**Hand-over after visit: hospital delivery robot with trays**

The customer runs isolation wards. Nurses put on full protective clothing just to carry in a meal, a drink or a box of medicine. They want a driverless indoor robot with three open tray levels. Staff load it, pick a room on a touch screen and send it off.

Volume: 1,500 a year.

What it carries
- 10 kg on each level: plates 180 mm across, lidded items up to 130 mm tall.
- Load surfaces between 500 and 1,100 mm above the floor.
- A spilt 150 ml cup stays on its level on a flat floor. No spill reaches the electrics.

Where it goes
- Turns on the spot inside a 650 mm circle. No taller than 1,400 mm, so that staff see over it. At most 60 kg empty.
- 1 m/s, 11 hours on a charge.
- Ramps to 5 degrees, wet from mopping at times; it must hold there if power fails. Door sills up to 10 mm.
- The wards already have coded infrared labels on their ceilings, and it must find its place from these.

People around it
- Someone will lean on a tray's edge, press on the screen or strike the stop button with 150 N. It must not break or fall over.
- It stops when it touches anyone and when the stop button is pressed, whatever the software does.
- One person can wheel a stopped or dead robot away on a flat floor with 30 N.

Care
- Wiped with disinfectant several times a day; no cables in reach.
- Charged by a lead or at a dock. The battery can be changed with the robot standing on its wheels.

Our side: we have the usual machine shop, sheet metal, welding, paint, electronics and assembly, with suppliers for castings, forgings, profiles, plastics, rubber, printed parts, springs and looms.

## Design

**What a ward trip asks of the robot**

1. I budget 50 kg empty, so 80 kg loaded. A 5 degree ramp pulls back with 80 × 9.81 × sin 5° = 68 N. Rolling drag at 2% adds 16 N and a start at 0.5 m/s² adds 40 N: 124 N in all. The other hard cases are 150 N on a tray's edge, on the screen and on the stop button.

**Turning in 650 mm without losing grip**

2. Two driven wheels stand either side of the turning axis, with a castor near each corner. Wheels at the rear, 163 mm behind the middle, would need only two castors. The far front corner would then sweep √(80² + 243²) + 160 = 416 mm, an 832 mm circle. With the wheels in the middle, the round-cornered foot sweeps 546 mm.

3. Six contacts need suspension. At a ramp's foot the castors lift the middle by half of 163 × tan 5°, about 7 mm, so fixed wheels would hang clear. Each wheel therefore sits on a swing arm with 11 mm of travel each way. The spring gives about 74 N (2.46 N/mm × 30 mm) at 177 mm from the pivot. At the wheel, 110 mm from it, that is 119 N; the wheel's and arm's own weight makes it about 156 N. Two wheels take 312 N of the empty robot's 490 N, so the castors stay down.

4. Each wheel is a bought 170 mm hub motor, rated 6 N m and 12 N m at peak. The need is 124 / 2 × 0.085 = 5.3 N m, so there is no gearbox. At 2 turns a second it runs 1.07 m/s.

5. The arm's pivot is only 59 mm high. Braking takes 59 / 110 = 0.54 N off the tyre for each newton, and a higher pivot would take more. At a friction of 0.6 each tyre still brakes with about 71 N.

6. The castors are bought, with 63 mm wheels and 12 mm of sprung travel for sills.

**Three levels on one column**

7. Posts on both sides of the trays would close two sides to the hands and add surfaces to wipe. One column at the front leaves the back and sides open. It must carry the overhang: two payloads of 100 N at 160 mm and a 150 N lean at 296 mm make 76 N m.

8. Two 20 × 40 mm aluminium uprights, 140 mm apart, take this at about 12 MPa through their foot-screw holes; the alloy yields at about 160 MPa. Their front and back walls are 13 mm thick, which holds the tray screws' threads.

9. The trays are 360 mm ABS mouldings on folded steel brackets. The brackets must pass the rear shell's slots, so alone they would leave about 100 mm of tray free at each side: a 150 N lean there would put an estimated 38 MPa into the ABS and dip the edge by 11 mm. A 3 mm aluminium plate between bracket and tray therefore reaches 50 mm further out at each side, and cross ribs run every 16 mm. The lowest load surface is the top of the collar round the column's foot.

10. The head bracket is a 4 mm aluminium strip with a rib welded along each edge, which makes it a channel. A 3 mm steel plate under the screen housing leads a blow on the stop button into it.

**Drinks above electronics**

11. Rims go on along the column, so each level is a closed dish. The collar is screwed from below and its dish has no hole. A lip surrounds the uprights where they pass the collar. The top plate is broken only by screw holes and one cable bush. The rear hatch laps its opening on a foam seal.

**Finding the way**

12. The ceiling camera looks up on the turning axis, so turning on the spot does not shift its place. A lidar looks out through a 12 mm slit at 196 mm height. Sonars and a depth camera that looks 35 degrees down watch ahead for what its plane misses.

**Stopping, then getting out of the way**

13. A stop by software alone fails the brief. The stop button's contact feeds the coils of three relays: two in the motor supply, one in the brakes. A pressed, cut or unplugged bumper drops the same relays.

14. Spring brakes of 5 N m close without current. They hold 2 × 5 / 0.085 = 118 N against the ramp's 68 N. A button in the back of the column lifts them from a small separate battery, so a dead robot can be wheeled away.

**Power and cables**

15. A 48 V, 12 Ah pack gives 576 Wh, or 11.5 hours at an estimated mean of 50 W. It stands low between the wheels and lifts through a deck window with 4 mm to spare on each side, then out by the hatch.

16. Motor leads rise through bushes in the deck. The column's cables climb the uprights inside the shells and unplug behind the hatch.

**Making 1,500 a year**

- Laser-cut steel: chassis plate, deck, top plate. Laser-cut aluminium: tray plates. Folded: castor bridges, clevises, brackets, battery cradle. All bends of a piece are parallel.
- Forged and milled aluminium: swing arms. Milled: axle caps.
- Turned: posts, pins, spring seats and caps. Extruded, sawn and tapped: uprights.
- Moulded ABS with draft: trays, collar, column shells, skirt, bands, head covers. Both band halves come from one mould; the front one is then drilled for the sonars.
- Vacuum-formed, routed and painted ABS: the bell, which is too deep and wide to justify an injection tool at this volume.
- Die-cut silicone and foam: mats and gaskets.
- Bought: hub motors, castors, batteries, driver, computers, cameras, lidar, sonars, safety edge, switches, fasteners.

**Assembly, from the floor up**

1. Fit spring rods, lower posts, castors on their bridges and clevises to the chassis plate.
2. Clamp the motors to the arms; fit pins, springs and caps.
3. Add battery cradle, lidar, bumper, service panel and skirt posts.
4. Lower the deck with its electronics and bands; fit the skirt.
5. Add top plate, bell and collar before the column blocks them.
6. Build the column on the bench, bolt it on, and close it with front shell, head cap and screen.
7. Fit tray plates, trays and mats. Battery, straps and hatch come last, so they also come off first in service.

**Verdict on each target**

- Payload, 3 × 10 kg: met by calculation for the uprights; tray brackets, collar and the column's foot to be tested.
- Plates and items: met; the collar's mat takes a 219 mm circle, and the least height is 150 mm, above the collar.
- Load surfaces: met, 567, 740 and 963 mm.
- Spill: met at a standstill; the smallest dish holds over 200 ml above its mat. Under way it is missed: a start at 0.5 m/s² tilts the liquid by 0.5 / 9.81 × 220 = 11 mm across that dish, whose rim stands 5 mm above the mat. Higher rims, or gentler starts and stops, have to be worked out. Sealing of the electrics: to be tested.
- Turning circle 546 mm, height 1,230 mm: met.
- Mass: met; budget 50 kg, and my tally of the pieces is nearer 54 kg.
- Speed 1 m/s: met on a level floor; on ramps and at sills it keeps to 0.5 m/s.
- 11 hours: to be tested; it rests on the 50 W estimate, and the 5% in hand goes as the pack ages, so a larger pack has to be worked out.
- Ramp: drive met on a dry floor. On a mopped one it is missed for want of margin: at a friction of 0.3 the tyres hold about 81 N against 68 N, or 72 N at 54 kg, and it may not climb one backwards. From full speed it would slide well over a metre, so the controller keeps to 0.5 m/s on ramps; to be tested. The suspension springs must press harder and be half as stiff: 200 N on each tyre would hold 81 × 200 / 156 = 104 N, but with today's stiffness a 10 mm sill would add 10 × 2.46 × (177 / 110)² = 64 N to each and lift the 490 N empty robot off its castors. The new springs would also leave the empty robot's castors 490 − 2 × 200 = 90 N instead of 178 N, so it would rock sooner; how far has to be worked out.
- Sills of 10 mm: missed in part. Loaded, it crosses them only forwards and with a run. A question to the buyer: larger castor wheels would crowd the foot, so may wedges 10 / tan 5° = 114 mm long lie at the sills?
- Ceiling labels: to be tested on site.
- 150 N on the screen: missed. The push tips with 54 N m at the screen's middle, and 150 × 0.043 = 6 N m more at its upper edge, against about 70 N m, but the empty robot rocks, and rocking or a ramp eats into the 70. The screen must slope 20 degrees, not 30, which leaves 150 × (1.18 × sin 20° − 0.27 × cos 20°) = 22 N m at the middle and under 30 N m at the upper edge, but may catch more glare. At 20 degrees the head bracket's knee would lie 92 mm down the slope, past the end of its fork at 84 mm, so the head's frame has to be laid out anew. Whether housing and glass stand it: to be tested.
- 150 N on a tray's edge: to be tested. The tray plates halve the overhang for about 0.9 kg, which leaves an estimated 38 / 2 = 19 MPa in the ABS. If 100 mm of a plate's length shares the load, it sees 150 × 100 / (100 × 3² / 6) = 100 MPa and yields at 160 MPa. The edge then dips by about 4 mm, 3 mm of it in the plate. The empty robot stays up: at the side the lean tips with 150 × (0.18 − 0.09) = 14 N m about the castors, against 490 × 0.09 = 44 N m.
- 150 N on the stop button: not shown. It tips with 54 − 150 × 0.082 = 42 N m against the same 70 N m, less rocking and ramp; the flatter screen must bring that to about 10 N m. Strength: to be tested.
- Stop without software: met by the circuit for the button. For touch it is missed: only the bumper, 30 to 60 mm above the floor, stops it; someone who bends over or sits may meet a tray or the head first, or the skirt with a foot on a wheelchair's footrest, and that stops nothing. Even after a bumper touch at 1 m/s the loaded robot runs on 80 × 1² / (2 × (118 + 16)) = 0.3 m, and the edge is only 13 mm deep; a much lower speed near people, perhaps with a deeper edge, must be settled. The bumper's own ends stand 3 mm apart at the back, because a gap of 17 mm would let a finger in; whether the plugged ends switch is to be tested. More safety edges on the same relays must guard skirt, collar, trays, column and head, though they add joints to wipe; where they sit and how their leads stay out of reach has to be worked out. A hard stop may lift the empty robot's rear castors slightly; how far, downhill too, I must work out before release.
- Wheeling away: to be tested; I expect about 20 N.
- Disinfectant on ABS, acrylic, polycarbonate and paint: to be tested. Cables out of reach: met.
- Charging by lead, and battery change on its wheels: met. Charging at a dock: the robot has the contacts, but the dock itself is still to be designed, and lining up with it to be tested.
- No sensor looks for a drop beside or behind the robot, so stairheads must be closed off on its map. A lost robot could still fall, so sensors must watch the floor there, as far out as it needs to stop. Which ones, and where they look out, has to be worked out.

The model that follows doesn't have the new springs, the flatter screen, the further safety edges or the floor sensors yet. I hold its release until they are in, and until spills under way, the pack's size and the run-on after a touch are settled; the sills wait for the buyer's answer.

design.py (build123d, millimetres) builds the pieces and their assembly, and ends with product, the parts list, where each made piece names the folder of its shop programs. Its other words: bodies: what moves as one, the first standing still; joins: how the copies of a body hold; joints: a tree, each at 0 in the pose drawn; stops: copies that meet at the end of a range; rolls: how it runs on the floor; springs: their two ends; order: each copy with the way it comes from, and how far; show: about six seconds of the product at work; along: threaded on before the wire is fixed; carries: the load of its use; yearly: how many are made in a year; spec: the ratings, loads, sizes and flows of such a product; drives: what moves each axis; tools: tool points with their payload; harnesses: wires and cables with their ends, holds and runs, cut to length. Part 1 of 4:

FILE: design.py
"""Three-level indoor delivery robot on two hub motors. The front is -y."""

import functools
import math

from build123d import *


# ---- Covers. Heights are above the floor; profiles are (radius, height).
WALL = 3  # moulded covers
SEAM = 0.4  # gap between neighbouring covers
BUMPER_R, BUMPER_Z, BUMPER_GAP = 250, (30, 60), 3
BUMPER_CORNER_R, BUMPER_CORNER_AT = 160, 80  # in plan, the foot is a square with bowed sides and round corners
CARRIER_R, CARRIER_Z, CARRIER_LEDGE_R, CARRIER_DRAFT = 237, (30, 66), 204, 0.6
CARRIER_SCREW_R, CARRIER_SCREW_ANGLES = 222, (-62, -11, 11, 62)  # from the front
SKIRT_Z, FOOT_BAND_R, FOOT_BAND_TOP = (76, 190), 231, 100
WAIST_R, WAIST_Z, BEAD_R, BEAD_Z, LEDGE_R = 238, (124, 158), 245, (107, 170), 221
SKIRT_POST_R, SKIRT_POST_ANGLES, TAB_Z = 213, (-57, -16, 16, 57), (187, 189.4)
SKIRT_RIB, SKIRT_RIB_Z, SKIRT_RIB_LEAD = (30, 1.8), 101, 10  # wide, thick; its edge leads in on the post at this angle
INSERT_ANGLE, INSERT_SPAN, INSERT_TOP = 45, 24, 96  # the red inserts
FOOT_SEAM = (1.6, 0.8)  # it runs round the foot band, level with their tops: wide, deep
BAND_R, BAND_Z, BAND_BORE_R, BAND_RIB_R = 245, (202, 239), 206, 226
BAND_SCREW_R, BAND_SCREW_ANGLES = 213, (-70, -25, 25, 70)
SONAR_Z, SONAR_ANGLES, SONAR_PITCH, SONAR_D = 220, (-40, 0, 40), 27, 14
SONAR, SONAR_CAN, SONAR_FACE_R = (45, 10.5, 17), (10, 5.5), BAND_R - 0.4  # a module's case; its transducers, across and long
SONAR_EARS, SONAR_EAR_T = (28, 10.5), 2.5  # to each side, and behind the transducers' faces
RING_TOP, RING_WALL = 249, 2.5
BELL_WALL, BELL_FOOT, BELL_TOP, BELL_BORE_R = 2.5, RING_TOP + 0.8, 519.6, 132
BELL = [(237, BELL_FOOT), (230, 302), (207, 369), (175, 438), (166, 462)]  # up to the crease under the neck
NECK_R, NECK_SEAM = 163, (1.2, 0.8)  # the seam in the crease: wide, deep
BELL_SCREW_R, BELL_SCREW_ANGLES = 144, (-150, -75, 75, 150)
HATCH_Z, HATCH_HALF = (262, 492), (120, 80)  # the service opening in the back of the bell
HATCH_LAP, HATCH_GAP, HATCH_SEAL = 8, 1.4, (6, 2)  # the hatch laps it on a foam seal
TIE_Z, TIE_KNOT, TIE_WING = 484, (27, 31), (20, 74, 30)  # the three windows; a wing: from, to, high
COLLAR_R, COLLAR_Z, COLLAR_TOP_R, COLLAR_TOP_Y = 173, (517, 572), 141, 20
COLLAR_SCREWS, COLLAR_STANDOFF = [(-80, -20), (80, -20), (-55, 100), (55, 100)], 30  # from below, so that the dish has no hole
TRAY_R, TRAY_Y, TRAY_LEVELS, TRAY_RIM, TRAY_EDGE, MAT_T = 180, 26, (745, 968), 9, 14, 2
RECESS, TRAY_DEPTH = 7, 18  # from the rim down to the floor under the mat, and to the foot of the ribs
TRAY_SCREWS = [(-60, -40), (60, -40), (-30, 120), (30, 120)]
TRAY_RIB_SPAN, TRAY_RIB_PITCH = (-82, 126), 16  # cross ribs carry the tray's sides beyond its plate
COLUMN_HALF, COLUMN_LEAN, COLUMN_FOOT, COLUMN_FLARE = 120, 12, 527, (5, 22)  # its front sweeps out to the collar's rim: so far, over this height
SPLIT_Y, BEND_Z, BEND_R, BEND_ANGLE = -100, 1125, 70, 86  # the seam between the column's shells
FRONT_SECTION = dict(corner=(9, 9), shoulder=(11, 13), crown=(66, 30))  # out from the seam: upright part, top
REAR_SECTION = dict(corner=(12, 12), shoulder=(15, 20), crown=(27, 32))
BACK_Y = SPLIT_Y + REAR_SECTION["crown"][0]
SHELL_SCREW_X, SHELL_SCREW_Y, SHELL_SCREW_Z = 98, -119, (610, 790, 925, 1105)
BACK_SCREW_Z, BACK_SCREW_SLOT = (620, 850, 1070), 6  # the middle pair places the rear shell, the others pass slots
FACE_Y, FACE, FACE_Z, FACE_ROOT, FACE_ROOT_Z = -172, (148, 94, 20), 1071, (174, 126, 27), 1075  # wide, high, corner
FACE_BLEND, EYE, EYE_Z, PANE_T = 5, (132, 53, 17), 1084, 1.5
LENS_Z, LENS_PITCH, LENS_D = 1036, 28, 12
TOP_Z, SKY_D = 1225, 40  # the ceiling camera's window lies on the turning axis
LENS_HOOD, SKY_LENS = (19.5, 6), (14, 30, 28)  # a foam ring, across and thick; the lens in it: across, its top, its shoulder
TONGUE, TONGUE_OUT, TONGUE_IN, TONGUE_PLAY = 5, (1.55, 1.85), (2.9, 2.8), 0.2  # the column's lap in the head cap: long; its faces under the skin, at root and tip
SLOPE_Y, SLOPE_ANGLE = 27, 30  # the back of the head
SCREEN_BOX, SCREEN_DOWN = (180, 132, 22), 105  # the screen's middle lies so far down the slope
SCREEN_CHIN, SCREEN_PLATE_T = 38, 3  # the housing runs on below the screen, on a steel plate, and carries the stop button
SCREEN_SCREWS = [(x, 35) for x in (-68, -48, 48, 68)]
SCREEN_DOWELS, SCREEN_DOWEL, CAP_FLOAT = [(-58, 27), (58, 27)], (4, 16), 1.5  # the cap floats on screws and dowels, so that only the lap places it
SCREEN_DRAINS, SCREEN_DRAIN = [(x, -98.6) for x in (-62, -42, 42, 62)], (10, 3)  # along the chin's lowest line
SCREEN_WINDOW, GASKET_T, GASKET_WIDE = (156, 88), 2, 4.5  # 7-inch screen, 154 x 86 visible
BEZEL_SEAT = SCREEN_BOX[2] + 0.7 * GASKET_T  # the bosses stop the bezel when its gaskets are squeezed by 30%
SCREEN_PORT, SCREEN_PORT_UP = (66, 20), 42
STOP_DOWN, STOP_TRAVEL, STOP_PORT = 82, 4, (10, -18.3)  # from the screen's middle; its socket
BEZEL_SCREWS = [(s * x, y) for x, y in ((65, 57.5), (70, -60), (26, -90)) for s in (-1, 1)]
SPEAKER_Z, SPEAKER_PITCH = 1025, 33
RELEASE_Z, RELEASE_D, RELEASE_DEEP, RELEASE_TRAVEL = 1085, 12, 23, 1.5  # the brake release button in the back of the column
SERVICE_Z, SERVICE_WINDOW = 141, (120, 32)

# ---- Frame
CHASSIS_R, CHASSIS_Z = 232, (37, 45)
AXLE_NOTCH = (124, 54)  # the wheels come out downward
DECK_R, DECK_Z = 221, (232, 236)
TOP_PLATE_R, TOP_PLATE_Z = 155, (511, 517)
UPRIGHT, UPRIGHT_X, UPRIGHT_Y, UPRIGHT_TOP = (20, 40), 70, (-125, -85), 1140
UPRIGHT_VOID, UPRIGHT_TAPPED = (11, 14), 16
POST_D, LOWER_POSTS, UPPER_POSTS = 20, (104, 64), [(-85, -55), (85, -55), (-85, 85), (85, 85)]
SKIRT_POST_D = 12
MAST_Y, FOOT_T, FOOT_SCREWS, CHEEK_SCREWS = sum(UPRIGHT_Y) / 2, 5, [(-30, -133), (30, -133), (-30, -97), (30, -97)], (13.5, (25, 70))
TRAY_BRACKET_T, TRAY_BRACKET_DROP = 4, (22, 44)  # its screws lie so far under its top
TRAY_PLATE_T, TRAY_PLATE_HALF = 3, 130  # between bracket and tray
TRAY_SEAT = TRAY_DEPTH + TRAY_PLATE_T  # from a tray's rim down to the top of its bracket
HEAD_T, HEAD_HALF, HEAD_BRACKET_FOOT, HEAD_SCREW_Z, HEAD_ARM_Z, HEAD_FORK_DOWN = 4, 81, 922, (960, 1125), 1191, 84
HEAD_RIB_Z = (940, 1174, 1212)  # its foot; the lower and upper edge of its arm

# ---- Running gear
TRACK, WHEEL_R, TYRE_W, HUB_R = 380, 85, 44, 66
AXLE_D, AXLE_FLATS, AXLE_BORE, AXLE_END = 16, 14, 8, 62  # the axle ends so far inboard of the wheel's middle
WHEEL_ROOM = 5  # between the turning wheel and the bumper carrier
CLEVIS_T, CLEVIS_WIDE, CLEVIS_HIGH, CLEVIS_LONG = 3, 39, 24, 64
CLEVIS_SCREWS, CLEVIS_DOWELS, DOWEL = (28, 44), (14, 57), (4, 12)  # so far behind the pivot
DOWEL_TIGHT, DOWEL_SLIP, DOWEL_SLOT = 3.98, 4.1, (6, 4.2)  # a pair of dowels is pressed into reamed holes, and meets one drilled hole and one slot
ARM_X, ARM_WIDE, ARM_NOSE, ARM_TO_AXLE, ARM_TO_SPRING, WHEEL_TRAVEL = 145, 30, 10, 110, 177, 11
ARM_SWING = round(math.degrees(math.asin(WHEEL_TRAVEL / ARM_TO_AXLE)), 1)
PIVOT_Y, PIVOT_D, BUSH_D = -ARM_TO_AXLE, 10, 12
PIVOT_Z = CHASSIS_Z[1] + CLEVIS_T + 1 + ARM_NOSE  # low, so that braking takes little load off the tyre
ARM_UNDER = WHEEL_R + AXLE_FLATS / 2
ARM_TOP, TAIL_Z = ARM_UNDER + 20, (68, 78)  # the arm arches over the axle; its tail carries the spring
ARM_DRAFT, ARM_STOCK = 3, 1.8  # a drop forging, with stock on its seats
PIN_D, PIN_LONG, PIN_GROOVE, PIN_GROOVE_AT = 9.96, 46, (9.6, 1.1), CLEVIS_WIDE / 2 + 0.2  # grooves for DIN 471 10 x 1
CAP_SIZE, CAP_GAP, CAP_SCREWS, CAP_ROOT = (ARM_WIDE, 48, 30), 0.5, (16, 28), 2
SPRING_Y, SPRING_D, SPRING_WIRE, SPRING_COILS, SPRING_FREE, SPRING_FITTED = PIVOT_Y + ARM_TO_SPRING, 38, 3.2, 10, 110, 80  # 156 N on each wheel; the castors keep the rest
SEAT_D, SEAT_FLANGE, SEAT_BORE, SEAT_PILOT, SEAT_SPIGOT = SPRING_D, 2, 18, (22, 6), (31, 4)
SPRING_Z = TAIL_Z[1] + SEAT_FLANGE
ROD_D, STOP_RUBBER, SPRING_CAP_T = 10, (25, 5), 4
STOP_GAP = TAIL_Z[0] - CHASSIS_Z[1] - STOP_RUBBER[1]
ROD_TOP = SPRING_Z + SPRING_FITTED + SPRING_CAP_T
RUBBER_Z = (CHASSIS_Z[1], SPRING_Z + SEAT_SPIGOT[1] + STOP_GAP)  # droop stop, bump stop
CASTORS, CASTOR_D, CASTOR_H, CASTOR_TRAIL, CASTOR_HOLES, CASTOR_ROOM = (106, 163), 63, 88, 16, 45, 51
CASTOR_FLANGE, CASTOR_POT, CASTOR_STEM, CASTOR_SPRING = 6, (26, 65), (12, 24), (19, 35)  # its spring pot, king pin and spring: across, high
CASTOR_STROKE, CASTOR_LEDGE_ROOM = 12, 43  # it stands rigid up to 150 N, and gives at a sill
BRIDGE_T, BRIDGE_Y, BRIDGE_WING, BRIDGE_LEG, CASTOR_PAD = 5, 152, 32, 70, 60
BRIDGE_FLANGE = (152, 25)  # the legs run on along the wings and make them a channel: long, deep
BRIDGE_FEET, BRIDGE_SEATS = (22, (-BRIDGE_Y - 62, -BRIDGE_Y + 62)), (20, (-124, -172))  # screws: across, and the two rows
BRIDGE_TOP = CASTOR_H + BRIDGE_T
DRAG_CHAIN_AT = (52, 92)

# ---- Electrics
BATTERY, SHEET_T, STRAP_Y, STRAP_SCREW_X, PAD = (130, 110, 140), 2, 32, 79, (110, 20, 6)
BATTERY_Y, BATTERY_Z, CRADLE_SCREW_Y = 20, CHASSIS_Z[1] + SHEET_T, 14
BATTERY_TOP, BATTERY_SOCKET_X, BATTERY_HANDLE = BATTERY_Z + BATTERY[2], -50, (70, 20, 8)
BATTERY_WINDOW = (138, 118)  # in the deck: the pack is lifted through it and leaves by the hatch, with the robot on its wheels
CRADLE_WALL, CRADLE_FLARE = 50, (5, 14)  # the walls open out at the top: so far, over this height
STRAP_Z = BATTERY_TOP + PAD[2] * 2 / 3
LIDAR_Y, LIDAR_Z, LIDAR, LIDAR_SCREWS = -165, 166, (72, 41), (40, 30)  # its beam runs 30 above its foot, in the slit
CAMERA, CAMERA_AT, CAMERA_TILT = (104, 12, 14), (-146, 497), 35  # the middle of its face; it looks down at the floor ahead
CAMERA_LENSES, CAMERA_LENS_D = ((-45, 4.5), (0, 12), (45, 4.5)), 8  # across, and how far each stands out toward its window
CAMERA_SCREW_X, CAMERA_FOOT_Y = 42, -80
SERVICE_Y, SERVICE_X = 222, 42
CONTACT_BLOCK, CONTACT, CONTACT_PITCH, BLOCK_SCREW_X = (56, 30, 12), (48, 10, 3), (24, 16), 22
CONTACT_POST, CONTACT_WINDOW = 25, (32, 29)
DRIVER, DRIVER_AT, DRIVER_SCREWS = (78, 150, 31), (152, 0), (88, 100)
RESERVE, RESERVE_AT, RESERVE_SCREWS = (32, 74, 54), (-109, 4), (16, 86)  # the brake release's own battery
COMPUTER, COMPUTER_Y, COMPUTER_SCREWS = (140, 50, 110), -78, (100, 62)
POWER_BOARD, POWER_BOARD_AT, POWER_BOARD_PROP_X = (170, 80), (0, 144), 40.5
CONTROL_BOARD, CONTROL_BOARD_AT = (64, 90), (-162, 32)
HEAD_BOARD, HEAD_BOARD_Z = (84, 52), 956
BOARD_T, BOARD_CORNER, BOARD_EDGE, STANDOFF, FACE_STANDOFF = 1.6, 3, 4.5, 6, 30
EYE_SCREWS, FACE_SENSOR_SCREWS = (100, 30), 72
HEAD_WINDOW_Z, SKY_CAMERA_SCREWS = 1003, 30
GROMMET_HOLE, LOOM_HOLE_Y = 25, -100
GROMMETS = {"left motor": (128, -98), "right motor": (92, -104), "service": (112, 124), "bumper": (-112, 124), "lidar": (68, -136), "sonar": (-105, -125)}
DECK_TIES = {"sonar": (-150, -70, 0), "sonar right": (-60, -150, 90), "sonar left": (70, -170, 90), "right motor": (-10, -124, 90), "CAN right": (-45, 95, -90), "CAN left": (45, 95, -90)}  # bridges between two slots: x, y, the cable's angle from y
HEAD_TIE_X, HEAD_TIE_Z, HEAD_TIE_Y = 34, 1128, -50
PLUGS = {"XT30": (10.2, 5.2), "XT60": (15.5, 8.2), "MR30": (11.7, 5.5), "RJ45": (13.5, 13), "USB-A": (16, 8), "USB-C": (12, 6.5),
         "JST XH 2": (7.3, 5.7), "JST XH 3": (9.8, 5.7), **{f"JST PH {n}": (2 * n + 1.8, 4.5) for n in range(2, 9)}}  # wide, thick
DRIVER_PORTS = {"left motor": ("MR30", 22, -30), "left encoder": ("JST PH 8", 22, -10), "right motor": ("MR30", -20, -30), "right encoder": ("JST PH 8", -20, -10),
                "supply": ("XT30", -20, 58), "enable": ("JST PH 2", 12, 62), "CAN": ("JST PH 3", -28, 20)}
RESERVE_PORTS = {"supply": ("JST XH 3", 0, 26)}
COMPUTER_PORTS = {"serial": ("JST PH 3", -55, -8), "Ethernet": ("RJ45", 0, -10), "camera": ("USB-A", -24, 14), "lidar": ("USB-A", 36, -8), "supply": ("JST XH 2", 52, 16)}
TOUCH, TOUCH_PORTS = (165, 104, 13), {"Ethernet": ("JST PH 4", -20, SCREEN_PORT_UP), "camera": ("JST PH 4", -4, SCREEN_PORT_UP), "head": ("JST PH 7", 17, SCREEN_PORT_UP)}

# ---- Hidden features of the covers
CUP_FLOOR, INSERT_HOLE, SPEAKER_BOSS = 2.5, 5, 7  # sunk screw seats; holes for M4 heat-set inserts, whose knurls melt into the wall
SPILL_LIP = (2, 6)  # round the mast, in the collar: thick, high
BUMPER_LEAD_ANGLE, BUMPER_LEAD_CORNER, BUMPER_LEAD_Z, BUMPER_LEAD_HOLE = 53, 62, 53, 8  # through the ledge; through the wall, so far round the corner
INSERT_WIDE, INSERT_LAP = 93, 14
HATCH_T, HATCH_REACH, HATCH_FOOT = 4, 44, 17  # its brackets
HATCH_WAY = 320  # from the battery out through the hatch
HATCH_SEATS = [(-100, 178, DECK_Z[1], 1), (100, 178, DECK_Z[1], 1), (0, 145, TOP_PLATE_Z[0], -1)]  # a bracket's heel, and whether it stands or hangs
SCREEN_PAD, SCREEN_PAD_X = (50, 30, 9.5), 40
CAP_END_Y, SKY_SEAT = 107, 1223
NECK_DRAFT = math.degrees(math.atan2(BELL[-1][0] - NECK_R, BELL_TOP - BELL_WALL - BELL[-1][1]))
WINDOW_R, WINDOW_HIGH, WINDOW_SPAN, WINDOW_Y = 162, 39, 60, -162.15


# ---------------------------------------------------------------- helpers

UP = (Align.CENTER, Align.CENTER, Align.MIN)
DOWN = (Align.CENTER, Align.CENTER, Align.MAX)
CLEAR = {3: 3.4, 4: 4.5, 5: 5.5, 6: 6.6, 8: 9}  # clearance holes, ISO 273 medium
PITCH = {3: 0.5, 4: 0.7, 5: 0.8, 6: 1.0, 8: 1.25}
TAP_DRILL = {3: 2.5, 4: 3.3, 5: 4.2, 6: 5.0, 8: 6.8}


def sin(degrees):
    return math.sin(math.radians(degrees))


def cos(degrees):
    return math.cos(math.radians(degrees))


def tan(degrees):
    return math.tan(math.radians(degrees))


def around(radius, angles):
    """Points on a circle about the turning axis, at angles from the front."""
    return [(radius * sin(a), -radius * cos(a)) for a in angles]


def both_halves(angles):
    return [a + turn for turn in (0, 180) for a in angles]


def corners(x, y):
    return [(i * x, j * y) for j in (-1, 1) for i in (-1, 1)]


def level(z):
    return Plane.XY.offset(z)


def facing(y):
    """The upright plane at y, seen from the front: x across, z up, its normal forward."""
    return Plane.XZ.offset(-y)


def radial(angle):
    """The upright plane through the turning axis, at an angle from the front."""
    return Plane((0, 0, 0), (sin(angle), -cos(angle), 0), (-cos(angle), -sin(angle), 0))


def outline(points):
    """A face through (x, y) or (x, y, corner radius)."""
    with BuildSketch(mode=Mode.PRIVATE) as sketch:
        with BuildLine():
            Polyline(*[p[:2] for p in points], close=True)
        make_face()
        for p in points:
            if len(p) > 2:
                fillet(sketch.vertices().sort_by_distance((*p[:2], 0))[0], p[2])
    face = sketch.face()
    return face if face.normal_at().Z > 0 else -face


def turned(points, span=360, middle=0):
    """A profile revolved about z: all round, or an arc whose middle lies at an angle from the front."""
    return Solid.revolve(radial(middle - span / 2) * outline(points), span, Axis.Z)


def cone(plane, root, length, draft=1.0):
    """A boss or core pin of radius root that stands on a plane and narrows by its draft."""
    return Solid.make_cone(root, root - length * tan(draft), length, plane)


def toward(point, way):
    return Plane(point, z_dir=way)


HALF_RING = 180 - math.degrees(SEAM / BAND_R)
SLOPE = Plane((0, SLOPE_Y, TOP_Z), (-1, 0, 0), (0, sin(SLOPE_ANGLE), cos(SLOPE_ANGLE)))  # its y runs up the slope
SCREEN_SEAT = SLOPE.shift_origin(SLOPE.from_local_coords((0, -SCREEN_DOWN)))
SCREEN = SCREEN_SEAT.offset(SCREEN_PLATE_T)
CAMERA_FACE = Plane((0, *CAMERA_AT), (1, 0, 0), (0, -cos(CAMERA_TILT), -sin(CAMERA_TILT)))
CAMERA_SEAT = Plane(CAMERA_FACE.from_local_coords((0, -CAMERA[2] / 2, -CAMERA[1] / 2)), (1, 0, 0), CAMERA_FACE.y_dir)  # its underside


# ---------------------------------------------------------------- covers of the base


SIDE_SPAN = 4 * math.degrees(math.atan2(BUMPER_R - BUMPER_CORNER_R - BUMPER_CORNER_AT, BUMPER_CORNER_AT))
SIDE_R = BUMPER_CORNER_R + BUMPER_CORNER_AT / sin(SIDE_SPAN / 2)
FOOT_ARCS = [(Rot(0, 0, turn) * Pos(*centre), radius - BUMPER_R, span, middle) for turn in (0, 90, 180, 270) for centre, radius, span, middle in
             (((0, SIDE_R - BUMPER_R), SIDE_R, SIDE_SPAN, 0), ((BUMPER_CORNER_AT, -BUMPER_CORNER_AT), BUMPER_CORNER_R, 90 - SIDE_SPAN, 45))]


def foot_plan(r):
    """The foot's outline, drawn in until the middles of its sides lie r from the turning axis."""
    return Face(Wire([centre * Edge.make_three_point_arc(*around(r + more, (middle - span / 2, middle, middle + span / 2))) for centre, more, span, middle in FOOT_ARCS]))


def round_the_foot(points):
    """A profile, given at the middle of a side, led all round the foot's outline."""
    first, *rest = [centre * turned([(p[0] + more, *p[1:]) for p in points], span, middle) for centre, more, span, middle in FOOT_ARCS]
    return first.fuse(*rest, glue=True, tol=1e-4)


def make_bumper_strip():
    """A rubber safety edge; the ends stand 3 apart at the back."""
    (low, high), middle, skin = BUMPER_Z, sum(BUMPER_Z) / 2, BUMPER_R - 3
    with BuildPart() as strip:
        add(round_the_foot([(CARRIER_R, low), (BUMPER_R, low, 8), (BUMPER_R, high, 8), (CARRIER_R - (high - low) * tan(CARRIER_DRAFT), high)]))
        add(round_the_foot([(CARRIER_R + 4, low + 6), (skin, low + 6, 4), (skin, high - 6, 4), (CARRIER_R + 4, high - 6), (CARRIER_R + 4, middle + 2),  # the switching rib meets the skin after 1 mm
                            (skin - 1, middle + 1), (skin - 1, middle - 1), (CARRIER_R + 4, middle - 2)]), mode=Mode.SUBTRACT)
        with Locations((0, BUMPER_R, 0)):
            Box(BUMPER_GAP, 50, 2 * high, align=UP, mode=Mode.SUBTRACT)
    return strip.part


BUMPER_LEAD = Plane(Pos(BUMPER_CORNER_AT, -BUMPER_CORNER_AT) * Rot(0, 0, BUMPER_LEAD_CORNER) * toward((0, BUMPER_R - BUMPER_CORNER_R - CARRIER_R, BUMPER_LEAD_Z), (0, 1, 0)).location)


def make_bumper_carrier(drilled=True):
    """The wall behind the safety edge, and a ledge that runs in under the skirt."""
    (low, high), seat, r = CARRIER_Z, CHASSIS_Z[1], CARRIER_R
    top = r - (high - low) * tan(CARRIER_DRAFT)
    with BuildPart() as carrier:
        add(round_the_foot([(r - WALL, low), (r, low), (top, high, 4), (r - 60, high), (r - 60, high - CUP_FLOOR), (top - WALL - 1, high - CUP_FLOOR), (top - WALL, high - CUP_FLOOR - 1)]))
        split(bisect_by=facing(-SEAM / 2))
        with BuildSketch(level(high)):  # room for the wheels, skirt posts, safety edge's lead and castors
            Circle(CARRIER_LEDGE_R)
            RectangleRounded(TRACK + 2 * (HUB_FACE + WHEEL_ROOM), 2 * (WHEEL_R + WHEEL_ROOM), 14)
            with Locations(*around(SKIRT_POST_R, SKIRT_POST_ANGLES)):
                Circle(SKIRT_POST_D / 2 + 0.8)
            with Locations(*around(SKIRT_POST_R, [BUMPER_LEAD_ANGLE])):
                Circle(BUMPER_LEAD_HOLE / 2)
            with Locations(*corners(*CASTORS)):
                Circle(CASTOR_LEDGE_ROOM)
        extrude(amount=-2 * WALL, mode=Mode.SUBTRACT)
        for x, y in around(CARRIER_SCREW_R, CARRIER_SCREW_ANGLES):  # screw bosses that stand on the chassis plate
            add(cone(toward((x, y, seat), (0, 0, 1)), 4.3, high - seat - 1, -CARRIER_DRAFT))
            add(cone(toward((x, y, seat), (0, 0, 1)), 1.68, high - seat - CUP_FLOOR, CARRIER_DRAFT), mode=Mode.SUBTRACT)
        if drilled:  # for the safety edge's lead
            add(Solid.make_cylinder(BUMPER_LEAD_HOLE / 2, 2 * WALL, BUMPER_LEAD), mode=Mode.SUBTRACT)
    return carrier.part


def skirt_profile():
    """Outside from the foot up, and inside from the foot up: foot band, bead, waist, bead and the ledge of the lidar slit."""
    (low, high), (b0, b1), (w0, w1) = SKIRT_Z, BEAD_Z, WAIST_Z
    outer = [(FOOT_BAND_R, low), (FOOT_BAND_R, FOOT_BAND_TOP), (BEAD_R, b0 - 5, 4), (BEAD_R, b0 + 5, 8), (WAIST_R, w0, 12),
             (WAIST_R, w1, 8), (BEAD_R, b1 - 5, 5), (BEAD_R, b1 + 5, 7), (LEDGE_R, high)]
    inner = [(FOOT_BAND_R - WALL, low), (FOOT_BAND_R - WALL, FOOT_BAND_TOP + 2.6), (BEAD_R - WALL, b0 - 2.4), (BEAD_R - WALL, b0 + 4.2, 5), (WAIST_R - WALL, w0 - 0.8, 15),
             (WAIST_R - WALL, w1 + 1.2, 11), (BEAD_R - WALL, b1 - 3.8, 2), (BEAD_R - WALL, b1 + 3.3, 4), (LEDGE_R, high - 3.5)]
    return outer, inner


def skirt_half():
    outer, inner = skirt_profile()
    with BuildPart(mode=Mode.PRIVATE) as ribs:  # they bear on the outer posts and hold the skirt's foot off the tyres
        x, y = around(SKIRT_POST_R, SKIRT_POST_ANGLES)[-1]
        for back in (8, -30):
            with BuildSketch(facing(y + back)), Locations((x + SKIRT_POST_D / 2 / cos(SKIRT_RIB_LEAD) + back * tan(SKIRT_RIB_LEAD), SKIRT_RIB_Z)):
                Rectangle(SKIRT_RIB[0], SKIRT_RIB[1] - 2 * back * tan(0.6), align=(Align.MIN, Align.CENTER))
        loft(ruled=True)
        Cylinder(FOOT_BAND_R - WALL / 2, SKIRT_Z[1], align=UP, mode=Mode.INTERSECT)
        mirror(about=Plane.YZ)
    with BuildPart(mode=Mode.PRIVATE) as skirt:
        for x, y in around(SKIRT_POST_R, SKIRT_POST_ANGLES):  # drafted tabs that lie on the skirt posts
            for back, wide in ((7, 14), (-45, 20)):
                with BuildSketch(facing(y + back)), Locations((x, sum(TAB_Z) / 2)):
                    Rectangle(wide, TAB_Z[1] - TAB_Z[0] - 2 * (back + 2) * tan(0.6))
            loft(ruled=True)
        Cylinder(LEDGE_R + 0.3, SKIRT_Z[1], align=UP, mode=Mode.INTERSECT)
        add(turned(outer + inner[::-1], HALF_RING))
        add(ribs.part)
        wide, deep = FOOT_SEAM
        add(turned([(FOOT_BAND_R + 0.1, INSERT_TOP - wide + 0.5), (FOOT_BAND_R + 0.1, INSERT_TOP + 0.5), (FOOT_BAND_R - deep, INSERT_TOP + 0.3), (FOOT_BAND_R - deep, INSERT_TOP - wide + 0.7)], 200), mode=Mode.SUBTRACT)
    return skirt.part


def skirt_holes():
    return [Solid.make_cylinder(CLEAR[4] / 2, 2 * WALL, toward((x, y, SKIRT_Z[1]), (0, 0, -1))) for x, y in around(SKIRT_POST_R, SKIRT_POST_ANGLES)]


def insert_notch(side):
    """The notch for a red insert, as seen from the front."""
    x0, x1 = (FOOT_BAND_R * sin(INSERT_ANGLE + k * INSERT_SPAN / 2) for k in (-1, 1))
    low, high = SKIRT_Z[0] - 1, INSERT_TOP
    return Solid.extrude(facing(0) * outline([(side * x0, low), (side * x1, low), (side * x1, high, 2), (side * x0, high, 2)]), (0, -BUMPER_R, 0))


def make_front_skirt(drilled=True):
    with BuildPart() as skirt:
        add(skirt_half())
        add([insert_notch(-1), insert_notch(1)], mode=Mode.SUBTRACT)
        if drilled:
            add(skirt_holes(), mode=Mode.SUBTRACT)
    return skirt.part


def make_rear_skirt(drilled=True):
    with BuildPart() as skirt:
        add(skirt_half())
        with BuildSketch(facing(0)):  # window for the service panel
            with Locations((0, SERVICE_Z)):
                RectangleRounded(*SERVICE_WINDOW, 8)
        extrude(amount=BUMPER_R, mode=Mode.SUBTRACT)
        if drilled:
            add(skirt_holes(), mode=Mode.SUBTRACT)
    return skirt.part


def make_red_insert():
    """A lens that fills the notch, with a lap behind the skirt at each end."""
    low, high, back, half = SKIRT_Z[0], INSERT_TOP - 0.2, FOOT_BAND_R - WALL, INSERT_WIDE / 2
    with BuildPart() as lap:
        add(turned([(back - PANE_T, low), (back, low), (back, high), (back - PANE_T, high)], 2 * INSERT_SPAN))
        Box(INSERT_WIDE + 2 * INSERT_LAP, 2 * BUMPER_R, 2 * INSERT_TOP, mode=Mode.INTERSECT)
    with BuildPart() as insert:
        add(turned([(back - 1, low), (FOOT_BAND_R - 1.2, low), (FOOT_BAND_R - 1.2, high), (back - 1, high)], 2 * INSERT_SPAN))
        extrude(facing(0) * outline([(-half, low), (half, low), (half, high, 4), (-half, high, 4)]), amount=BUMPER_R, mode=Mode.INTERSECT)
        add(lap.part)
    return insert.part


def sonar_place(angle):
    return Rot(0, 0, angle) * Pos(0, -SONAR_FACE_R, SONAR_Z)


def sonar_screw_spots():
    return [tuple((sonar_place(a) * Pos(*ear)).position)[:2] for a in SONAR_ANGLES for ear in pair(*SONAR_EARS)]


def make_rear_band():
    """It centres on the deck's rim and is screwed to its underside. With the skirt off, a half drops 5 out of the bell and draws out, with its lights and sonars."""
    (low, high), r, rib, step, seat = BAND_Z, BAND_R, RING_TOP - RING_WALL, DECK_R + SEAM, DECK_Z[0]
    ears = SONAR_Z + SONAR[2] / 2
    with BuildPart() as band:
        add(turned([(r - WALL + 0.8, low), (r + 0.8, low), (r, high, 2.5), (BAND_RIB_R + 0.1, high), (BAND_RIB_R, rib), (BAND_RIB_R - 1.8, rib), (BAND_RIB_R - 2, high),
                    (step + 0.2, high, 1), (step, seat), (BAND_BORE_R, seat), (BAND_BORE_R, seat - WALL), (step + 2.8, seat - WALL, 1), (step + WALL, high - WALL), (r - WALL, high - WALL, 1)], HALF_RING))
        extrude(Plane.YZ * outline([(-20, high), (20, high), (22, RING_TOP), (-22, RING_TOP)]), amount=BUMPER_R, both=True, mode=Mode.SUBTRACT)  # the light strip's lead passes the rib's end
        add(holes(level(seat), (CLEAR[4], around(BAND_SCREW_R, BAND_SCREW_ANGLES)), (18, around(SKIRT_POST_R - 2, SKIRT_POST_ANGLES)), deep=WALL), mode=Mode.SUBTRACT)  # a socket reaches the skirt's screws
        for x, y in sonar_screw_spots():  # bosses for the sonars; both halves come from one mould
            add(cone(toward((x, y, ears), (0, 0, 1)), 3.1, high - ears - 1, -1))
            add(cone(toward((x, y, ears), (0, 0, 1)), 1.2, 8, 0.6), mode=Mode.SUBTRACT)
    return band.part


def sonar_holes():
    """Each transducer's place on the outside of the band, looking in."""
    return [Plane(Rot(0, 0, a) * toward((k * SONAR_PITCH / 2, -BAND_R - 1, SONAR_Z), (0, 1, 0)).location) for a in SONAR_ANGLES for k in (-1, 1)]


def make_sonar_band():
    band_blank = make_rear_band()
    with BuildPart() as band:
        add(band_blank)
        add([Solid.make_cylinder(SONAR_D / 2, 8, hole) for hole in sonar_holes()], mode=Mode.SUBTRACT)
    return band.part


def make_light_ring():  # it parts at the sides with the band
    """Half of the diffuser: it stands on its half of the band and on the rib, and its lip centres the bell."""
    low, under, lip = BAND_Z[1], RING_TOP - RING_WALL, BELL[0][0] - BELL_WALL - 1
    with BuildPart() as ring:
        add(turned([(BAND_R - 4, low), (BAND_R - 1.5, low), (BAND_R - 3, RING_TOP, 5), (lip, RING_TOP), (lip - 0.6, RING_TOP + 4), (lip - 2, RING_TOP + 4), (lip - 2.2, RING_TOP),
                    (BAND_RIB_R - 2, RING_TOP), (BAND_RIB_R - 2, under), (BAND_R - 5.2, under, 2.5)], HALF_RING))
    return ring.part


def bell_body(wall=0.0, past=0.0):
    """The bell as a solid; with wall, the room inside it."""
    flare = [(r - wall * k, z) for (r, z), k in zip(BELL, (1, 1.02, 1.09, 1.1, 1))]
    neck = (NECK_R - wall, BELL_TOP - (BELL_TOP - TOP_PLATE_Z[1]) * wall / BELL_WALL)
    with BuildPart(mode=Mode.PRIVATE) as bell:
        with BuildSketch(radial(180)) as section:
            with BuildLine():
                Spline(*flare, tangents=[(-sin(3), cos(3)), (-sin(16), cos(16))])
                foot = [(flare[0][0] + past * tan(3), BELL_FOOT - past)] if past else []
                Polyline(flare[-1], neck, (0, neck[1]), (0, BELL_FOOT - past), *foot, flare[0])
            make_face()
            fillet(section.vertices().sort_by_distance((*neck, 0))[0], 7 - wall)
        revolve(axis=Axis.Z)
    return bell.part


def bow_tie():
    """The three sensor windows as seen from the front."""
    x0, x1, high = TIE_WING
    wings = [outline([(s * x0, TIE_Z - 7, 7), (s * (x0 + 20), TIE_Z - high / 2, 30), (s * x1, TIE_Z - high / 2 - 2, 13), (s * x1, TIE_Z + high / 2 - 2, 8),
                      (s * (x0 + 20), TIE_Z + high / 2 - 1, 30), (s * x0, TIE_Z + 6, 7)]) for s in (-1, 1)]
    w, h = TIE_KNOT[0] / 2, TIE_KNOT[1] / 2
    return [*wings, outline([(-w, TIE_Z - h - 1, 7), (w, TIE_Z - h - 1, 7), (w, TIE_Z + h - 1, 7), (-w, TIE_Z + h - 1, 7)])]


def bell_opening():
    """The bell's top is cut away inside its flange and round the foot of the mast."""
    with BuildSketch(mode=Mode.PRIVATE) as opening:
        with Locations((0, -TOP_PLATE_R)):
            Rectangle(2 * UPRIGHT_X + UPRIGHT[0] + 10, TOP_PLATE_R)
        Circle(TOP_PLATE_R - 1, mode=Mode.INTERSECT)
        Circle(BELL_BORE_R)
        fillet([v for v in opening.vertices() if v.Y < -50], 5)
    return opening.face()


def hatch_outline(gap=0.0):
    (low, high), (wide, narrow), r = HATCH_Z, HATCH_HALF, 15 - gap
    return outline([(gap - wide, low + gap, r), (wide - gap, low + gap, r), (narrow - gap, high - gap, r), (gap - narrow, high - gap, r)])


def hatch_screw_planes():
    return [Plane((x, y, z + way * HATCH_REACH), (0, 0, 1), (0, 1, 0)) for x, y, z, way in HATCH_SEATS]


def hatch_cups(wall=0.0):
    return [cone(plane.offset(wall), 7 - 0.8 * wall, 50, -1.2) for plane in hatch_screw_planes()]


def make_hatch():
    with BuildPart() as cups:
        add(hatch_cups())
        add(Rot(0, 0, 180) * bell_body(-HATCH_GAP - BELL_WALL * 2 / 3), mode=Mode.INTERSECT)
    with BuildPart() as hatch:
        add(Rot(0, 0, 180) * bell_body(-HATCH_GAP - BELL_WALL))
        add(Rot(0, 0, 180) * bell_body(-HATCH_GAP, 1), mode=Mode.SUBTRACT)
        extrude(facing(0) * hatch_outline(-HATCH_LAP), amount=BUMPER_R, dir=(0, 1, 0), mode=Mode.INTERSECT)
        add(cups.part)
        add(hatch_cups(CUP_FLOOR) + [Solid.make_cylinder(CLEAR[4] / 2, WALL, plane) for plane in hatch_screw_planes()], mode=Mode.SUBTRACT)
    return hatch.part


def make_hatch_seal():
    """A foam strip round the opening, at its free thickness."""
    wide, thick = HATCH_SEAL
    with BuildPart() as seal:
        add(Rot(0, 0, 180) * bell_body(-thick))
        add(Rot(0, 0, 180) * bell_body(0, 1), mode=Mode.SUBTRACT)
        extrude(facing(0) * (hatch_outline(-1 - wide) - hatch_outline(-1)), amount=BUMPER_R, dir=(0, 1, 0), mode=Mode.INTERSECT)
    return seal.part


def make_bell():
    with BuildPart() as bell:
        add(bell_body())
        add(bell_body(BELL_WALL, 1), mode=Mode.SUBTRACT)
        add(ring(2 * BUMPER_R, 2 * (BELL[-1][0] - NECK_SEAM[1]), NECK_SEAM[0], BELL[-1][1] - NECK_SEAM[0] / 2), mode=Mode.SUBTRACT)
        extrude([facing(0) * window for window in bow_tie()], amount=BUMPER_R, dir=(0, -1, 0), mode=Mode.SUBTRACT)
        extrude(facing(0) * hatch_outline(), amount=BUMPER_R, dir=(0, 1, 0), mode=Mode.SUBTRACT)
        extrude(level(BELL_TOP + 1) * bell_opening(), amount=-6, mode=Mode.SUBTRACT)
        with Locations(level(BELL_TOP)), Locations(*around(BELL_SCREW_R, BELL_SCREW_ANGLES)):
            Hole(2.5, 5)
    return bell.part


def make_sensor_window():
    """Infrared-clear acrylic, bent hot to the inside of the neck; its axis is z."""
    with BuildPart() as window:
        add(turned([(WINDOW_R - PANE_T, -WINDOW_HIGH / 2), (WINDOW_R, -WINDOW_HIGH / 2), (WINDOW_R, WINDOW_HIGH / 2), (WINDOW_R - PANE_T, WINDOW_HIGH / 2)], WINDOW_SPAN))
    return window.part


# ---------------------------------------------------------------- column, collar, trays and head


def column_plane(angle, side=1, z=BEND_Z):
    """The cross-section's plane, so far round the bend: x across, y out from the seam toward the front shell (side 1) or the rear one (-1)."""
    origin = (0, SPLIT_Y + BEND_R * (1 - cos(angle)), z + BEND_R * sin(angle))
    return Plane(origin, (-side, 0, 0), (0, sin(angle), cos(angle)))


def column_edges(side, angle, wall=0.0, start=0.0, half=COLUMN_HALF, flare=0.0):
    """Half of the column's section: a leaning side, a corner and the crown, and the same mirrored."""
    sizes = FRONT_SECTION if side > 0 else REAR_SECTION
    corner, shoulder, crown = (a + (b - a) * sin(angle) ** 2 for a, b in sizes.values())
    shoulder, crown = shoulder + flare, crown + flare
    x, rise = half - corner / cos(COLUMN_LEAN) - shoulder * tan(COLUMN_LEAN), crown - corner - shoulder
    end = 90 - 2 * math.degrees(math.atan2(rise, x))
    right = [(half - wall / cos(COLUMN_LEAN) - start * tan(COLUMN_LEAN), start)]
    right += [(x + (corner - wall) * cos(a), shoulder + (corner - wall) * sin(a)) for a in (COLUMN_LEAN, (COLUMN_LEAN + end) / 2, end)]
    left = [(-u, v) for u, v in right]
    top = Edge.make_three_point_arc(right[3], (0, crown - wall), left[3]) if rise > 0.01 else Edge.make_line(right[3], left[3])
    return [Edge.make_line(*right[:2]), Edge.make_three_point_arc(*right[1:]), top, Edge.make_three_point_arc(*left[:0:-1]), Edge.make_line(left[1], left[0])]


@functools.cache
def column_body(side, wall=0.0):
    """One side of the column as a solid; with wall, the room inside it, which runs past the seam and both ends."""

    def section(angle, z=BEND_Z, flare=0.0):
        edges = column_edges(side, angle, wall, -1 if wall else SEAM / 2, flare=flare)
        return column_plane(angle, side, z) * Wire([*edges, Edge.make_line(edges[-1] @ 1, edges[0] @ 0)])

    foot, end = COLUMN_FOOT - bool(wall), BEND_ANGLE + bool(wall)
    out, high = COLUMN_FLARE if side > 0 else (0, 0)
    blend = [Solid.make_loft([section(0, foot + high * k / 4, out * (1 - k / 4) ** 2) for k in range(5)])] if high else []
    upright = Solid.extrude(Face(section(0, foot + high)), (0, 0, BEND_Z - foot - high))
    return upright.fuse(*blend, Solid.make_loft([section(end * k / 12) for k in range(13)]))


def whole_section(plane, angle, wall=0.0, half=COLUMN_HALF):
    rear = [e.rotate(Axis.Z, 180) for e in column_edges(-1, angle, wall, half=half)]
    return plane * Wire(column_edges(1, angle, wall, half=half) + rear)


def lap_plane(along, side=1):
    """The column's last section, drawn straight back by so much."""
    end = column_plane(BEND_ANGLE, side)
    return Plane(end.origin + Vector(0, along, 0), end.x_dir, end.z_dir)


def tongue(side):
    """The inner half of a shell's wall runs on under the seam and into the head cap."""

    def body(lengths, walls, starts):
        runs = [column_edges(side, BEND_ANGLE, wall, start) for wall, start in zip(walls, starts)]
        return Solid.make_loft([lap_plane(along, side) * Wire([*run, Edge.make_line(run[-1] @ 1, run[0] @ 0)]) for along, run in zip(lengths, runs)], ruled=True)

    return body((-0.5, TONGUE), TONGUE_OUT, (SEAM, SEAM + 0.2)) - body((-1, TONGUE + 1), TONGUE_IN, (-1, -1))


def front_y(x):
    """The front of the upright column, so far from its middle."""
    crown = column_edges(1, 0)[2]
    return SPLIT_Y - crown.arc_center.Y - math.sqrt(crown.radius ** 2 - x ** 2)


def face_panel(wall=0.0):
    """The raised panel round the eye window: a flat face that slopes down to the curve of the column."""

    def rim(size, z, depth):
        w, h, r = size[0] / 2 - size[2], size[1] / 2 - size[2], size[2] - wall * 2 / 3
        spot = lambda u, v: (u, depth(u) + wall, z + v)
        arcs = [[(i * w + r * cos(a + b), j * h + r * sin(a + b)) for b in range(0, 91, 15)] for i, j, a in ((1, 1, 0), (-1, 1, 90), (-1, -1, 180), (1, -1, 270))]
        edges = []
        for arc, following in zip(arcs, arcs[1:] + arcs[:1]):
            (u0, v0), (u1, v1) = arc[-1], following[0]
            edges += [Edge.make_spline([spot(*p) for p in run]) for run in (arc, [(u0 + (u1 - u0) * k / 6, v0 + (v1 - v0) * k / 6) for k in range(7)])]
        return Wire(edges)

    panel = Solid.make_loft([rim(FACE, FACE_Z, lambda x: FACE_Y), rim(FACE_ROOT, FACE_ROOT_Z, lambda x: front_y(x) + 2), rim(FACE_ROOT, FACE_ROOT_Z, lambda x: SPLIT_Y - 20)], ruled=True)
    return panel.fillet(FACE_BLEND - wall, panel.faces().sort_by(Axis.Y)[0].edges())


def shell_screw_spots():
    return [(s * SHELL_SCREW_X, z) for z in SHELL_SCREW_Z for s in (-1, 1)]


def back_screw_spots():
    return [(s * UPRIGHT_X, z) for z in BACK_SCREW_Z for s in (-1, 1)]


def make_column_front():
    with BuildPart() as bosses:  # for heat-set inserts
        add([cone(toward((x, SHELL_SCREW_Y, z), (0, -1, 0)), 4.6, 22, -0.8) for x, z in shell_screw_spots()])
        add(column_body(1, WALL / 3), mode=Mode.INTERSECT)
    with BuildPart() as shell:
        add(column_body(1))
        add(face_panel())
        add(column_body(1, WALL), mode=Mode.SUBTRACT)
        add(face_panel(WALL), mode=Mode.SUBTRACT)
        add(bosses.part)
        add(tongue(1))
        add([Solid.make_cylinder(INSERT_HOLE / 2, 8.8, toward((x, SHELL_SCREW_Y, z), (0, -1, 0))) for x, z in shell_screw_spots()], mode=Mode.SUBTRACT)
        with BuildSketch(facing(FACE_Y)):  # the eye window's rebate
            with Locations((0, EYE_Z)):
                RectangleRounded(EYE[0] + 0.6, EYE[1] + 0.6, EYE[2] + 0.3)
        extrude(amount=-PANE_T, mode=Mode.SUBTRACT)
        with BuildSketch(facing(FACE_Y)):
            with Locations((0, EYE_Z)):
                RectangleRounded(EYE[0] - 10, EYE[1] - 10, EYE[2] - 5)
            with Locations((0, LENS_Z)), GridLocations(LENS_PITCH, 0, 3, 1):
                Circle(LENS_D / 2)
        extrude(amount=-WALL - 0.1, mode=Mode.SUBTRACT)
    return shell.part


def rear_cups(wall=0.0):
    """Sunk screw seats of the rear shell, which reach the front shell's bosses and the uprights; with wall, their hollows."""
    seats = [(spot, SHELL_SCREW_Y) for spot in shell_screw_spots()] + [(spot, UPRIGHT_Y[1]) for spot in back_screw_spots()]
    start = BACK_Y + (1 if wall else -1)
    return [cone(toward((x, start, z), (0, -1, 0)), 7.6 - 0.8 * wall, start - y - wall, 1.2) for (x, z), y in seats]


def make_column_rear():
    inside = BACK_Y - WALL
    with BuildPart() as shell:
        add(column_body(-1))
        add(column_body(-1, WALL), mode=Mode.SUBTRACT)
        add(tongue(-1))
        add(rear_cups())
        add(rear_cups(CUP_FLOOR), mode=Mode.SUBTRACT)
        for x, z in corners(SPEAKER_PITCH / 2, SPEAKER_PITCH / 2):
            add(cone(toward((x, inside + 1, SPEAKER_Z + z), (0, -1, 0)), 3, SPEAKER_BOSS + 1))
            add(Solid.make_cylinder(1.15, SPEAKER_BOSS + 1, toward((x, inside + 0.5, SPEAKER_Z + z), (0, -1, 0))), mode=Mode.SUBTRACT)
        with BuildSketch(facing(BACK_Y)):
            with Locations(*shell_screw_spots(), *pair(UPRIGHT_X, BACK_SCREW_Z[1])):
                Circle(CLEAR[4] / 2)
            with Locations(*pair(UPRIGHT_X, BACK_SCREW_Z[0]), *pair(UPRIGHT_X, BACK_SCREW_Z[2])):
                SlotOverall(BACK_SCREW_SLOT, CLEAR[4], rotation=90)
            with Locations(*[(0, z - TRAY_SEAT - 3) for z in TRAY_LEVELS]):  # slots for the tray brackets
                RectangleRounded(2 * UPRIGHT_X + UPRIGHT[0] + 3, 8, 1)
            with Locations((0, SPEAKER_Z)), GridLocations(0, 5.5, 1, 5):  # loudspeaker grille
                SlotOverall(24, 3)
            with Locations((0, RELEASE_Z)):
                Circle(RELEASE_D / 2 + 0.1)  # panel hole of a 12 mm push button
        extrude(amount=BACK_Y - SHELL_SCREW_Y, mode=Mode.SUBTRACT)
    return shell.part


def make_eye_window():
    with BuildPart() as window:
        with BuildSketch():
            RectangleRounded(*EYE)
        extrude(amount=PANE_T)
    return window.part


@functools.cache
def collar_body(wall=0.0):
    """A leaning cone with a sunk top for the mat, and a pocket in which the column stands; with wall, the room inside."""
    low, high = COLLAR_Z
    with BuildPart(mode=Mode.PRIVATE) as collar:
        for z, y, r in ((low - bool(wall), 0, COLLAR_R + 0.2 - wall), (low + 8 - wall / 3, 0, COLLAR_R - wall), (high - wall, COLLAR_TOP_Y * (1 - wall / 50), COLLAR_TOP_R - wall / 2)):
            with BuildSketch(level(z)), Locations(Location((0, y), -90)):
                Circle(r)
        loft(ruled=True)
        add(cone(toward((0, COLLAR_TOP_Y, high - RECESS - wall), (0, 0, 1)), COLLAR_TOP_R - TRAY_RIM + 0.8 * wall, 2 * RECESS, -10), mode=Mode.SUBTRACT)
        floor = COLUMN_FOOT - 0.5 - wall
        add(Solid.make_loft([(level(floor + rise) * column_notch(0, 0.5 + wall + rise * tan(1), wall)).outer_wire() for rise in (0, 60)], ruled=True), mode=Mode.SUBTRACT)
    return collar.part


def mast_opening(more=0.0):
    """The mast passes the collar here."""
    x, y, r = UPRIGHT_X + UPRIGHT[0] / 2 + 3 + more, UPRIGHT_Y[1] + 3 + more, TOP_PLATE_R + more
    front = -math.sqrt(r ** 2 - x ** 2)
    return Face(Wire([*Wire.make_polygon([(x, front), (x, y), (-x, y), (-x, front)], close=False).edges(), Edge.make_three_point_arc((-x, front), (0, -r), (x, front))]))

def drafted(*levels):
    """A ruled solid through (height, face)."""
    return Solid.make_loft([(level(z) * face).outer_wire() for z, face in levels], ruled=True)


def dam(middle, radius):
    """The rim of a load surface goes on along the column, so that spills stay in the dish; its top is near z = 0."""
    with BuildPart(mode=Mode.PRIVATE) as wall:
        add(drafted((-RECESS - 1, column_notch(middle, 4.1, 3)), (-0.3, column_notch(middle, 3.8, 3))))
        add(drafted((-RECESS - 2, column_notch(middle, 1.4)), (0, column_notch(middle, 1.7))), mode=Mode.SUBTRACT)
        Cylinder(radius - TRAY_RIM + 2, 4 * RECESS, mode=Mode.INTERSECT)
    return wall.part


def make_collar():
    (thick, high), floor = SPILL_LIP, COLUMN_FOOT - 1
    seat, dish = TOP_PLATE_Z[1] + COLLAR_STANDOFF, COLLAR_Z[1] - RECESS - WALL
    with BuildPart() as collar:
        add(collar_body())
        add(collar_body(WALL), mode=Mode.SUBTRACT)
        add(Pos(0, COLLAR_TOP_Y, COLLAR_Z[1]) * dam(COLLAR_TOP_Y, COLLAR_TOP_R))
        for y in (-55, 10, 70, 125):  # ribs under the load surface
            reach = math.sqrt((COLLAR_TOP_R - TRAY_RIM) ** 2 - (y - COLLAR_TOP_Y) ** 2)
            add(rib((-reach, y), (reach, y), COLLAR_Z[1] - RECESS - WALL, 9))
        for x, y in COLLAR_SCREWS:  # blind bosses for heat-set inserts; they stand on spacers and carry the load
            add(cone(toward((x, y, seat), (0, 0, 1)), 4.8, dish - seat + 1, -1))
            add([Solid.make_cylinder(INSERT_HOLE / 2, 9, toward((x, y, seat), (0, 0, 1))), cone(toward((x, y, seat + 9), (0, 0, 1)), INSERT_HOLE / 2, dish - seat - 9)], mode=Mode.SUBTRACT)
        add(drafted((floor, mast_opening(thick + 0.3)), (floor + high, mast_opening(thick))))  # what runs down the column stays outside this lip and drains forward over the bell
        add(drafted((COLLAR_Z[0] - 1, mast_opening()), (floor + high + 1, mast_opening(0.3))), mode=Mode.SUBTRACT)
    return collar.part


def rib(start, end, z, deep):
    """A drafted rib that hangs under a face at height z."""
    run = Vector(*end) - Vector(*start)
    section = outline([(-0.9, 0.5), (-0.7, -deep), (0.7, -deep), (0.9, 0.5)])
    return Solid.extrude(Plane((*start, z), Vector(0, 0, 1).cross(run), run) * section, run)


def column_notch(middle, play, wall=0.0):
    """What a tray or mat, whose middle lies so far behind the turning axis, leaves free for the column."""
    x = COLUMN_HALF + play
    return Pos(0, -middle) * outline([(-x, SPLIT_Y), (-x, -BUMPER_R), (x, -BUMPER_R), (x, SPLIT_Y), (x - 5, BACK_Y + play, 12 + wall), (-x + 5, BACK_Y + play, 12 + wall)])


def make_tray():
    """The top of the rim is z = 0."""
    r, floor = TRAY_R, TRAY_R - TRAY_RIM
    with BuildPart() as tray:
        for x in (-100, -48, 0, 48, 100):  # ribs
            reach = math.sqrt((r - 2.2) ** 2 - x ** 2)
            add(rib((x, -reach), (x, reach), -WALL, TRAY_DEPTH - WALL))
        for y in (-91, *range(TRAY_RIB_SPAN[0], TRAY_RIB_SPAN[1] + 1, TRAY_RIB_PITCH)):
            reach = math.sqrt((r - 2.2) ** 2 - y ** 2)
            add(rib((-reach, y), (reach, y), -WALL, TRAY_DEPTH - WALL))
        Cylinder(floor + 1.5, 2 * RECESS + 2, mode=Mode.SUBTRACT)
        add(turned([(r - 30, -TRAY_DEPTH - 1), (r + 1, -TRAY_DEPTH - 1), (r + 1, 2 - TRAY_EDGE)], middle=170), mode=Mode.SUBTRACT)  # they run out inside the rim
        add(turned([(0, -RECESS), (floor, -RECESS), (floor + 1, 0, 1), (r - 0.2, 0, 4), (r, -TRAY_EDGE), (r - 2.9, -TRAY_EDGE), (r - 3.2, -2.8),
                    (floor + 3.2, -2.8), (floor + 2.2, -RECESS - WALL), (0, -RECESS - WALL)], middle=180))
        add(dam(TRAY_Y, r))
        add([cone(toward((x, y - TRAY_Y, -RECESS - 1), (0, 0, -1)), 5.2, TRAY_DEPTH - RECESS - 1) for x, y in TRAY_SCREWS])
        with Locations((0, -TRAY_Y, -TRAY_DEPTH)), Locations(*TRAY_SCREWS):
            Cylinder(INSERT_HOLE / 2, 8.5, align=UP, mode=Mode.SUBTRACT)
        add(drafted((-TRAY_DEPTH - 1, column_notch(TRAY_Y, 1.25)), (1, column_notch(TRAY_Y, 1))), mode=Mode.SUBTRACT)
    return tray.part


def mat(radius, y):
    with BuildPart() as pad:
        with BuildSketch():
            Circle(radius - TRAY_RIM - 0.5)
            add(column_notch(y, 4.6, 3), mode=Mode.SUBTRACT)
        extrude(amount=MAT_T)
    return pad.part


def make_tray_mat():
    return mat(TRAY_R, TRAY_Y)


def make_collar_mat():
    return mat(COLLAR_TOP_R, COLLAR_TOP_Y)


@functools.cache
def cap_body(wall=0.0):
    """The head carries the column's section on, narrows, and ends in the slope for the screen; with wall, the room inside."""
    mouth = column_plane(BEND_ANGLE).offset(-1 if wall else SEAM)
    tail = Plane(mouth.origin + Vector(0, 160, 0), mouth.x_dir, mouth.z_dir)
    nose = SLOPE.offset(-wall)
    with BuildPart(mode=Mode.PRIVATE) as cap:
        add(Solid.make_loft([whole_section(mouth, BEND_ANGLE, wall), whole_section(tail, BEND_ANGLE, wall + 2.8, COLUMN_HALF - 12)], ruled=True))
        top = nose.from_local_coords((0, 20))
        end = CAP_END_Y - wall
        side = outline([(-60, 1100), (end - 3, 1100), (end, top.Z - (end - top.Y) * tan(SLOPE_ANGLE), 6 - wall), (top.Y, top.Z), (-60, top.Z)])
        extrude(Plane.YZ * side, amount=COLUMN_HALF + 5, both=True, mode=Mode.INTERSECT)
    return cap.part


def sky_bore():
    """The stepped hole for the ceiling window."""
    return turned([(0, SKY_SEAT - 4), (SKY_D / 2 - 3, SKY_SEAT - 4), (SKY_D / 2 - 2.8, SKY_SEAT), (SKY_D / 2 + 0.2, SKY_SEAT), (SKY_D / 2 + 3, SKY_SEAT + 60), (0, SKY_SEAT + 60)])


def cap_port():
    """The upright opening through which the cables reach the screen."""
    with BuildPart(mode=Mode.PRIVATE) as port:
        with BuildSketch(Plane(SCREEN_SEAT.from_local_coords((0, SCREEN_PORT_UP, -WALL / 2)) - Vector(0, 0, 11))):
            RectangleRounded(*SCREEN_PORT, 6)
        extrude(amount=100, taper=-2)
    return port.part


CAP_HOLES = ((5 + 2 * CAP_FLOAT, SCREEN_SCREWS), (SCREEN_DOWEL[0] + 2 * CAP_FLOAT, SCREEN_DOWELS))


def make_head_cap(drilled=True):
    with BuildPart() as cap:
        add(cap_body())
        add(cap_body(WALL), mode=Mode.SUBTRACT)
        rebate = [whole_section(lap_plane(along), BEND_ANGLE, wall - TONGUE_PLAY) for along, wall in zip((-0.5, TONGUE), TONGUE_OUT)]
        add(Solid.make_loft(rebate, ruled=True), mode=Mode.SUBTRACT)  # the column's tongues stop on its floor, which sets the seam
        add([sky_bore(), cap_port()], mode=Mode.SUBTRACT)
        if drilled:
            add(holes(SCREEN_SEAT, *CAP_HOLES, deep=WALL + 0.5), mode=Mode.SUBTRACT)
    return cap.part


def make_top_window():
    with BuildPart() as window:
        Cylinder(SKY_D / 2, PANE_T, align=UP)
    return window.part


def make_lens_hood():
    """Black foam, squeezed by a third between the ceiling camera and its window, keeps the emitters' light out of the lens."""
    return ring(LENS_HOOD[0], SKY_LENS[0], LENS_HOOD[1])


def screen_body(wall=0.0):
    w, h, deep = SCREEN_BOX
    with BuildPart(mode=Mode.PRIVATE) as box:
        with BuildSketch(level(deep + bool(wall))), Locations((0, -SCREEN_CHIN / 2)):
            RectangleRounded(w - 2 * wall, h + SCREEN_CHIN - 2 * wall, 16 - wall)
        extrude(amount=wall - deep - bool(wall), taper=3)
        fillet(box.edges().group_by(Axis.Z)[0], 5 - wall)
    return box.part
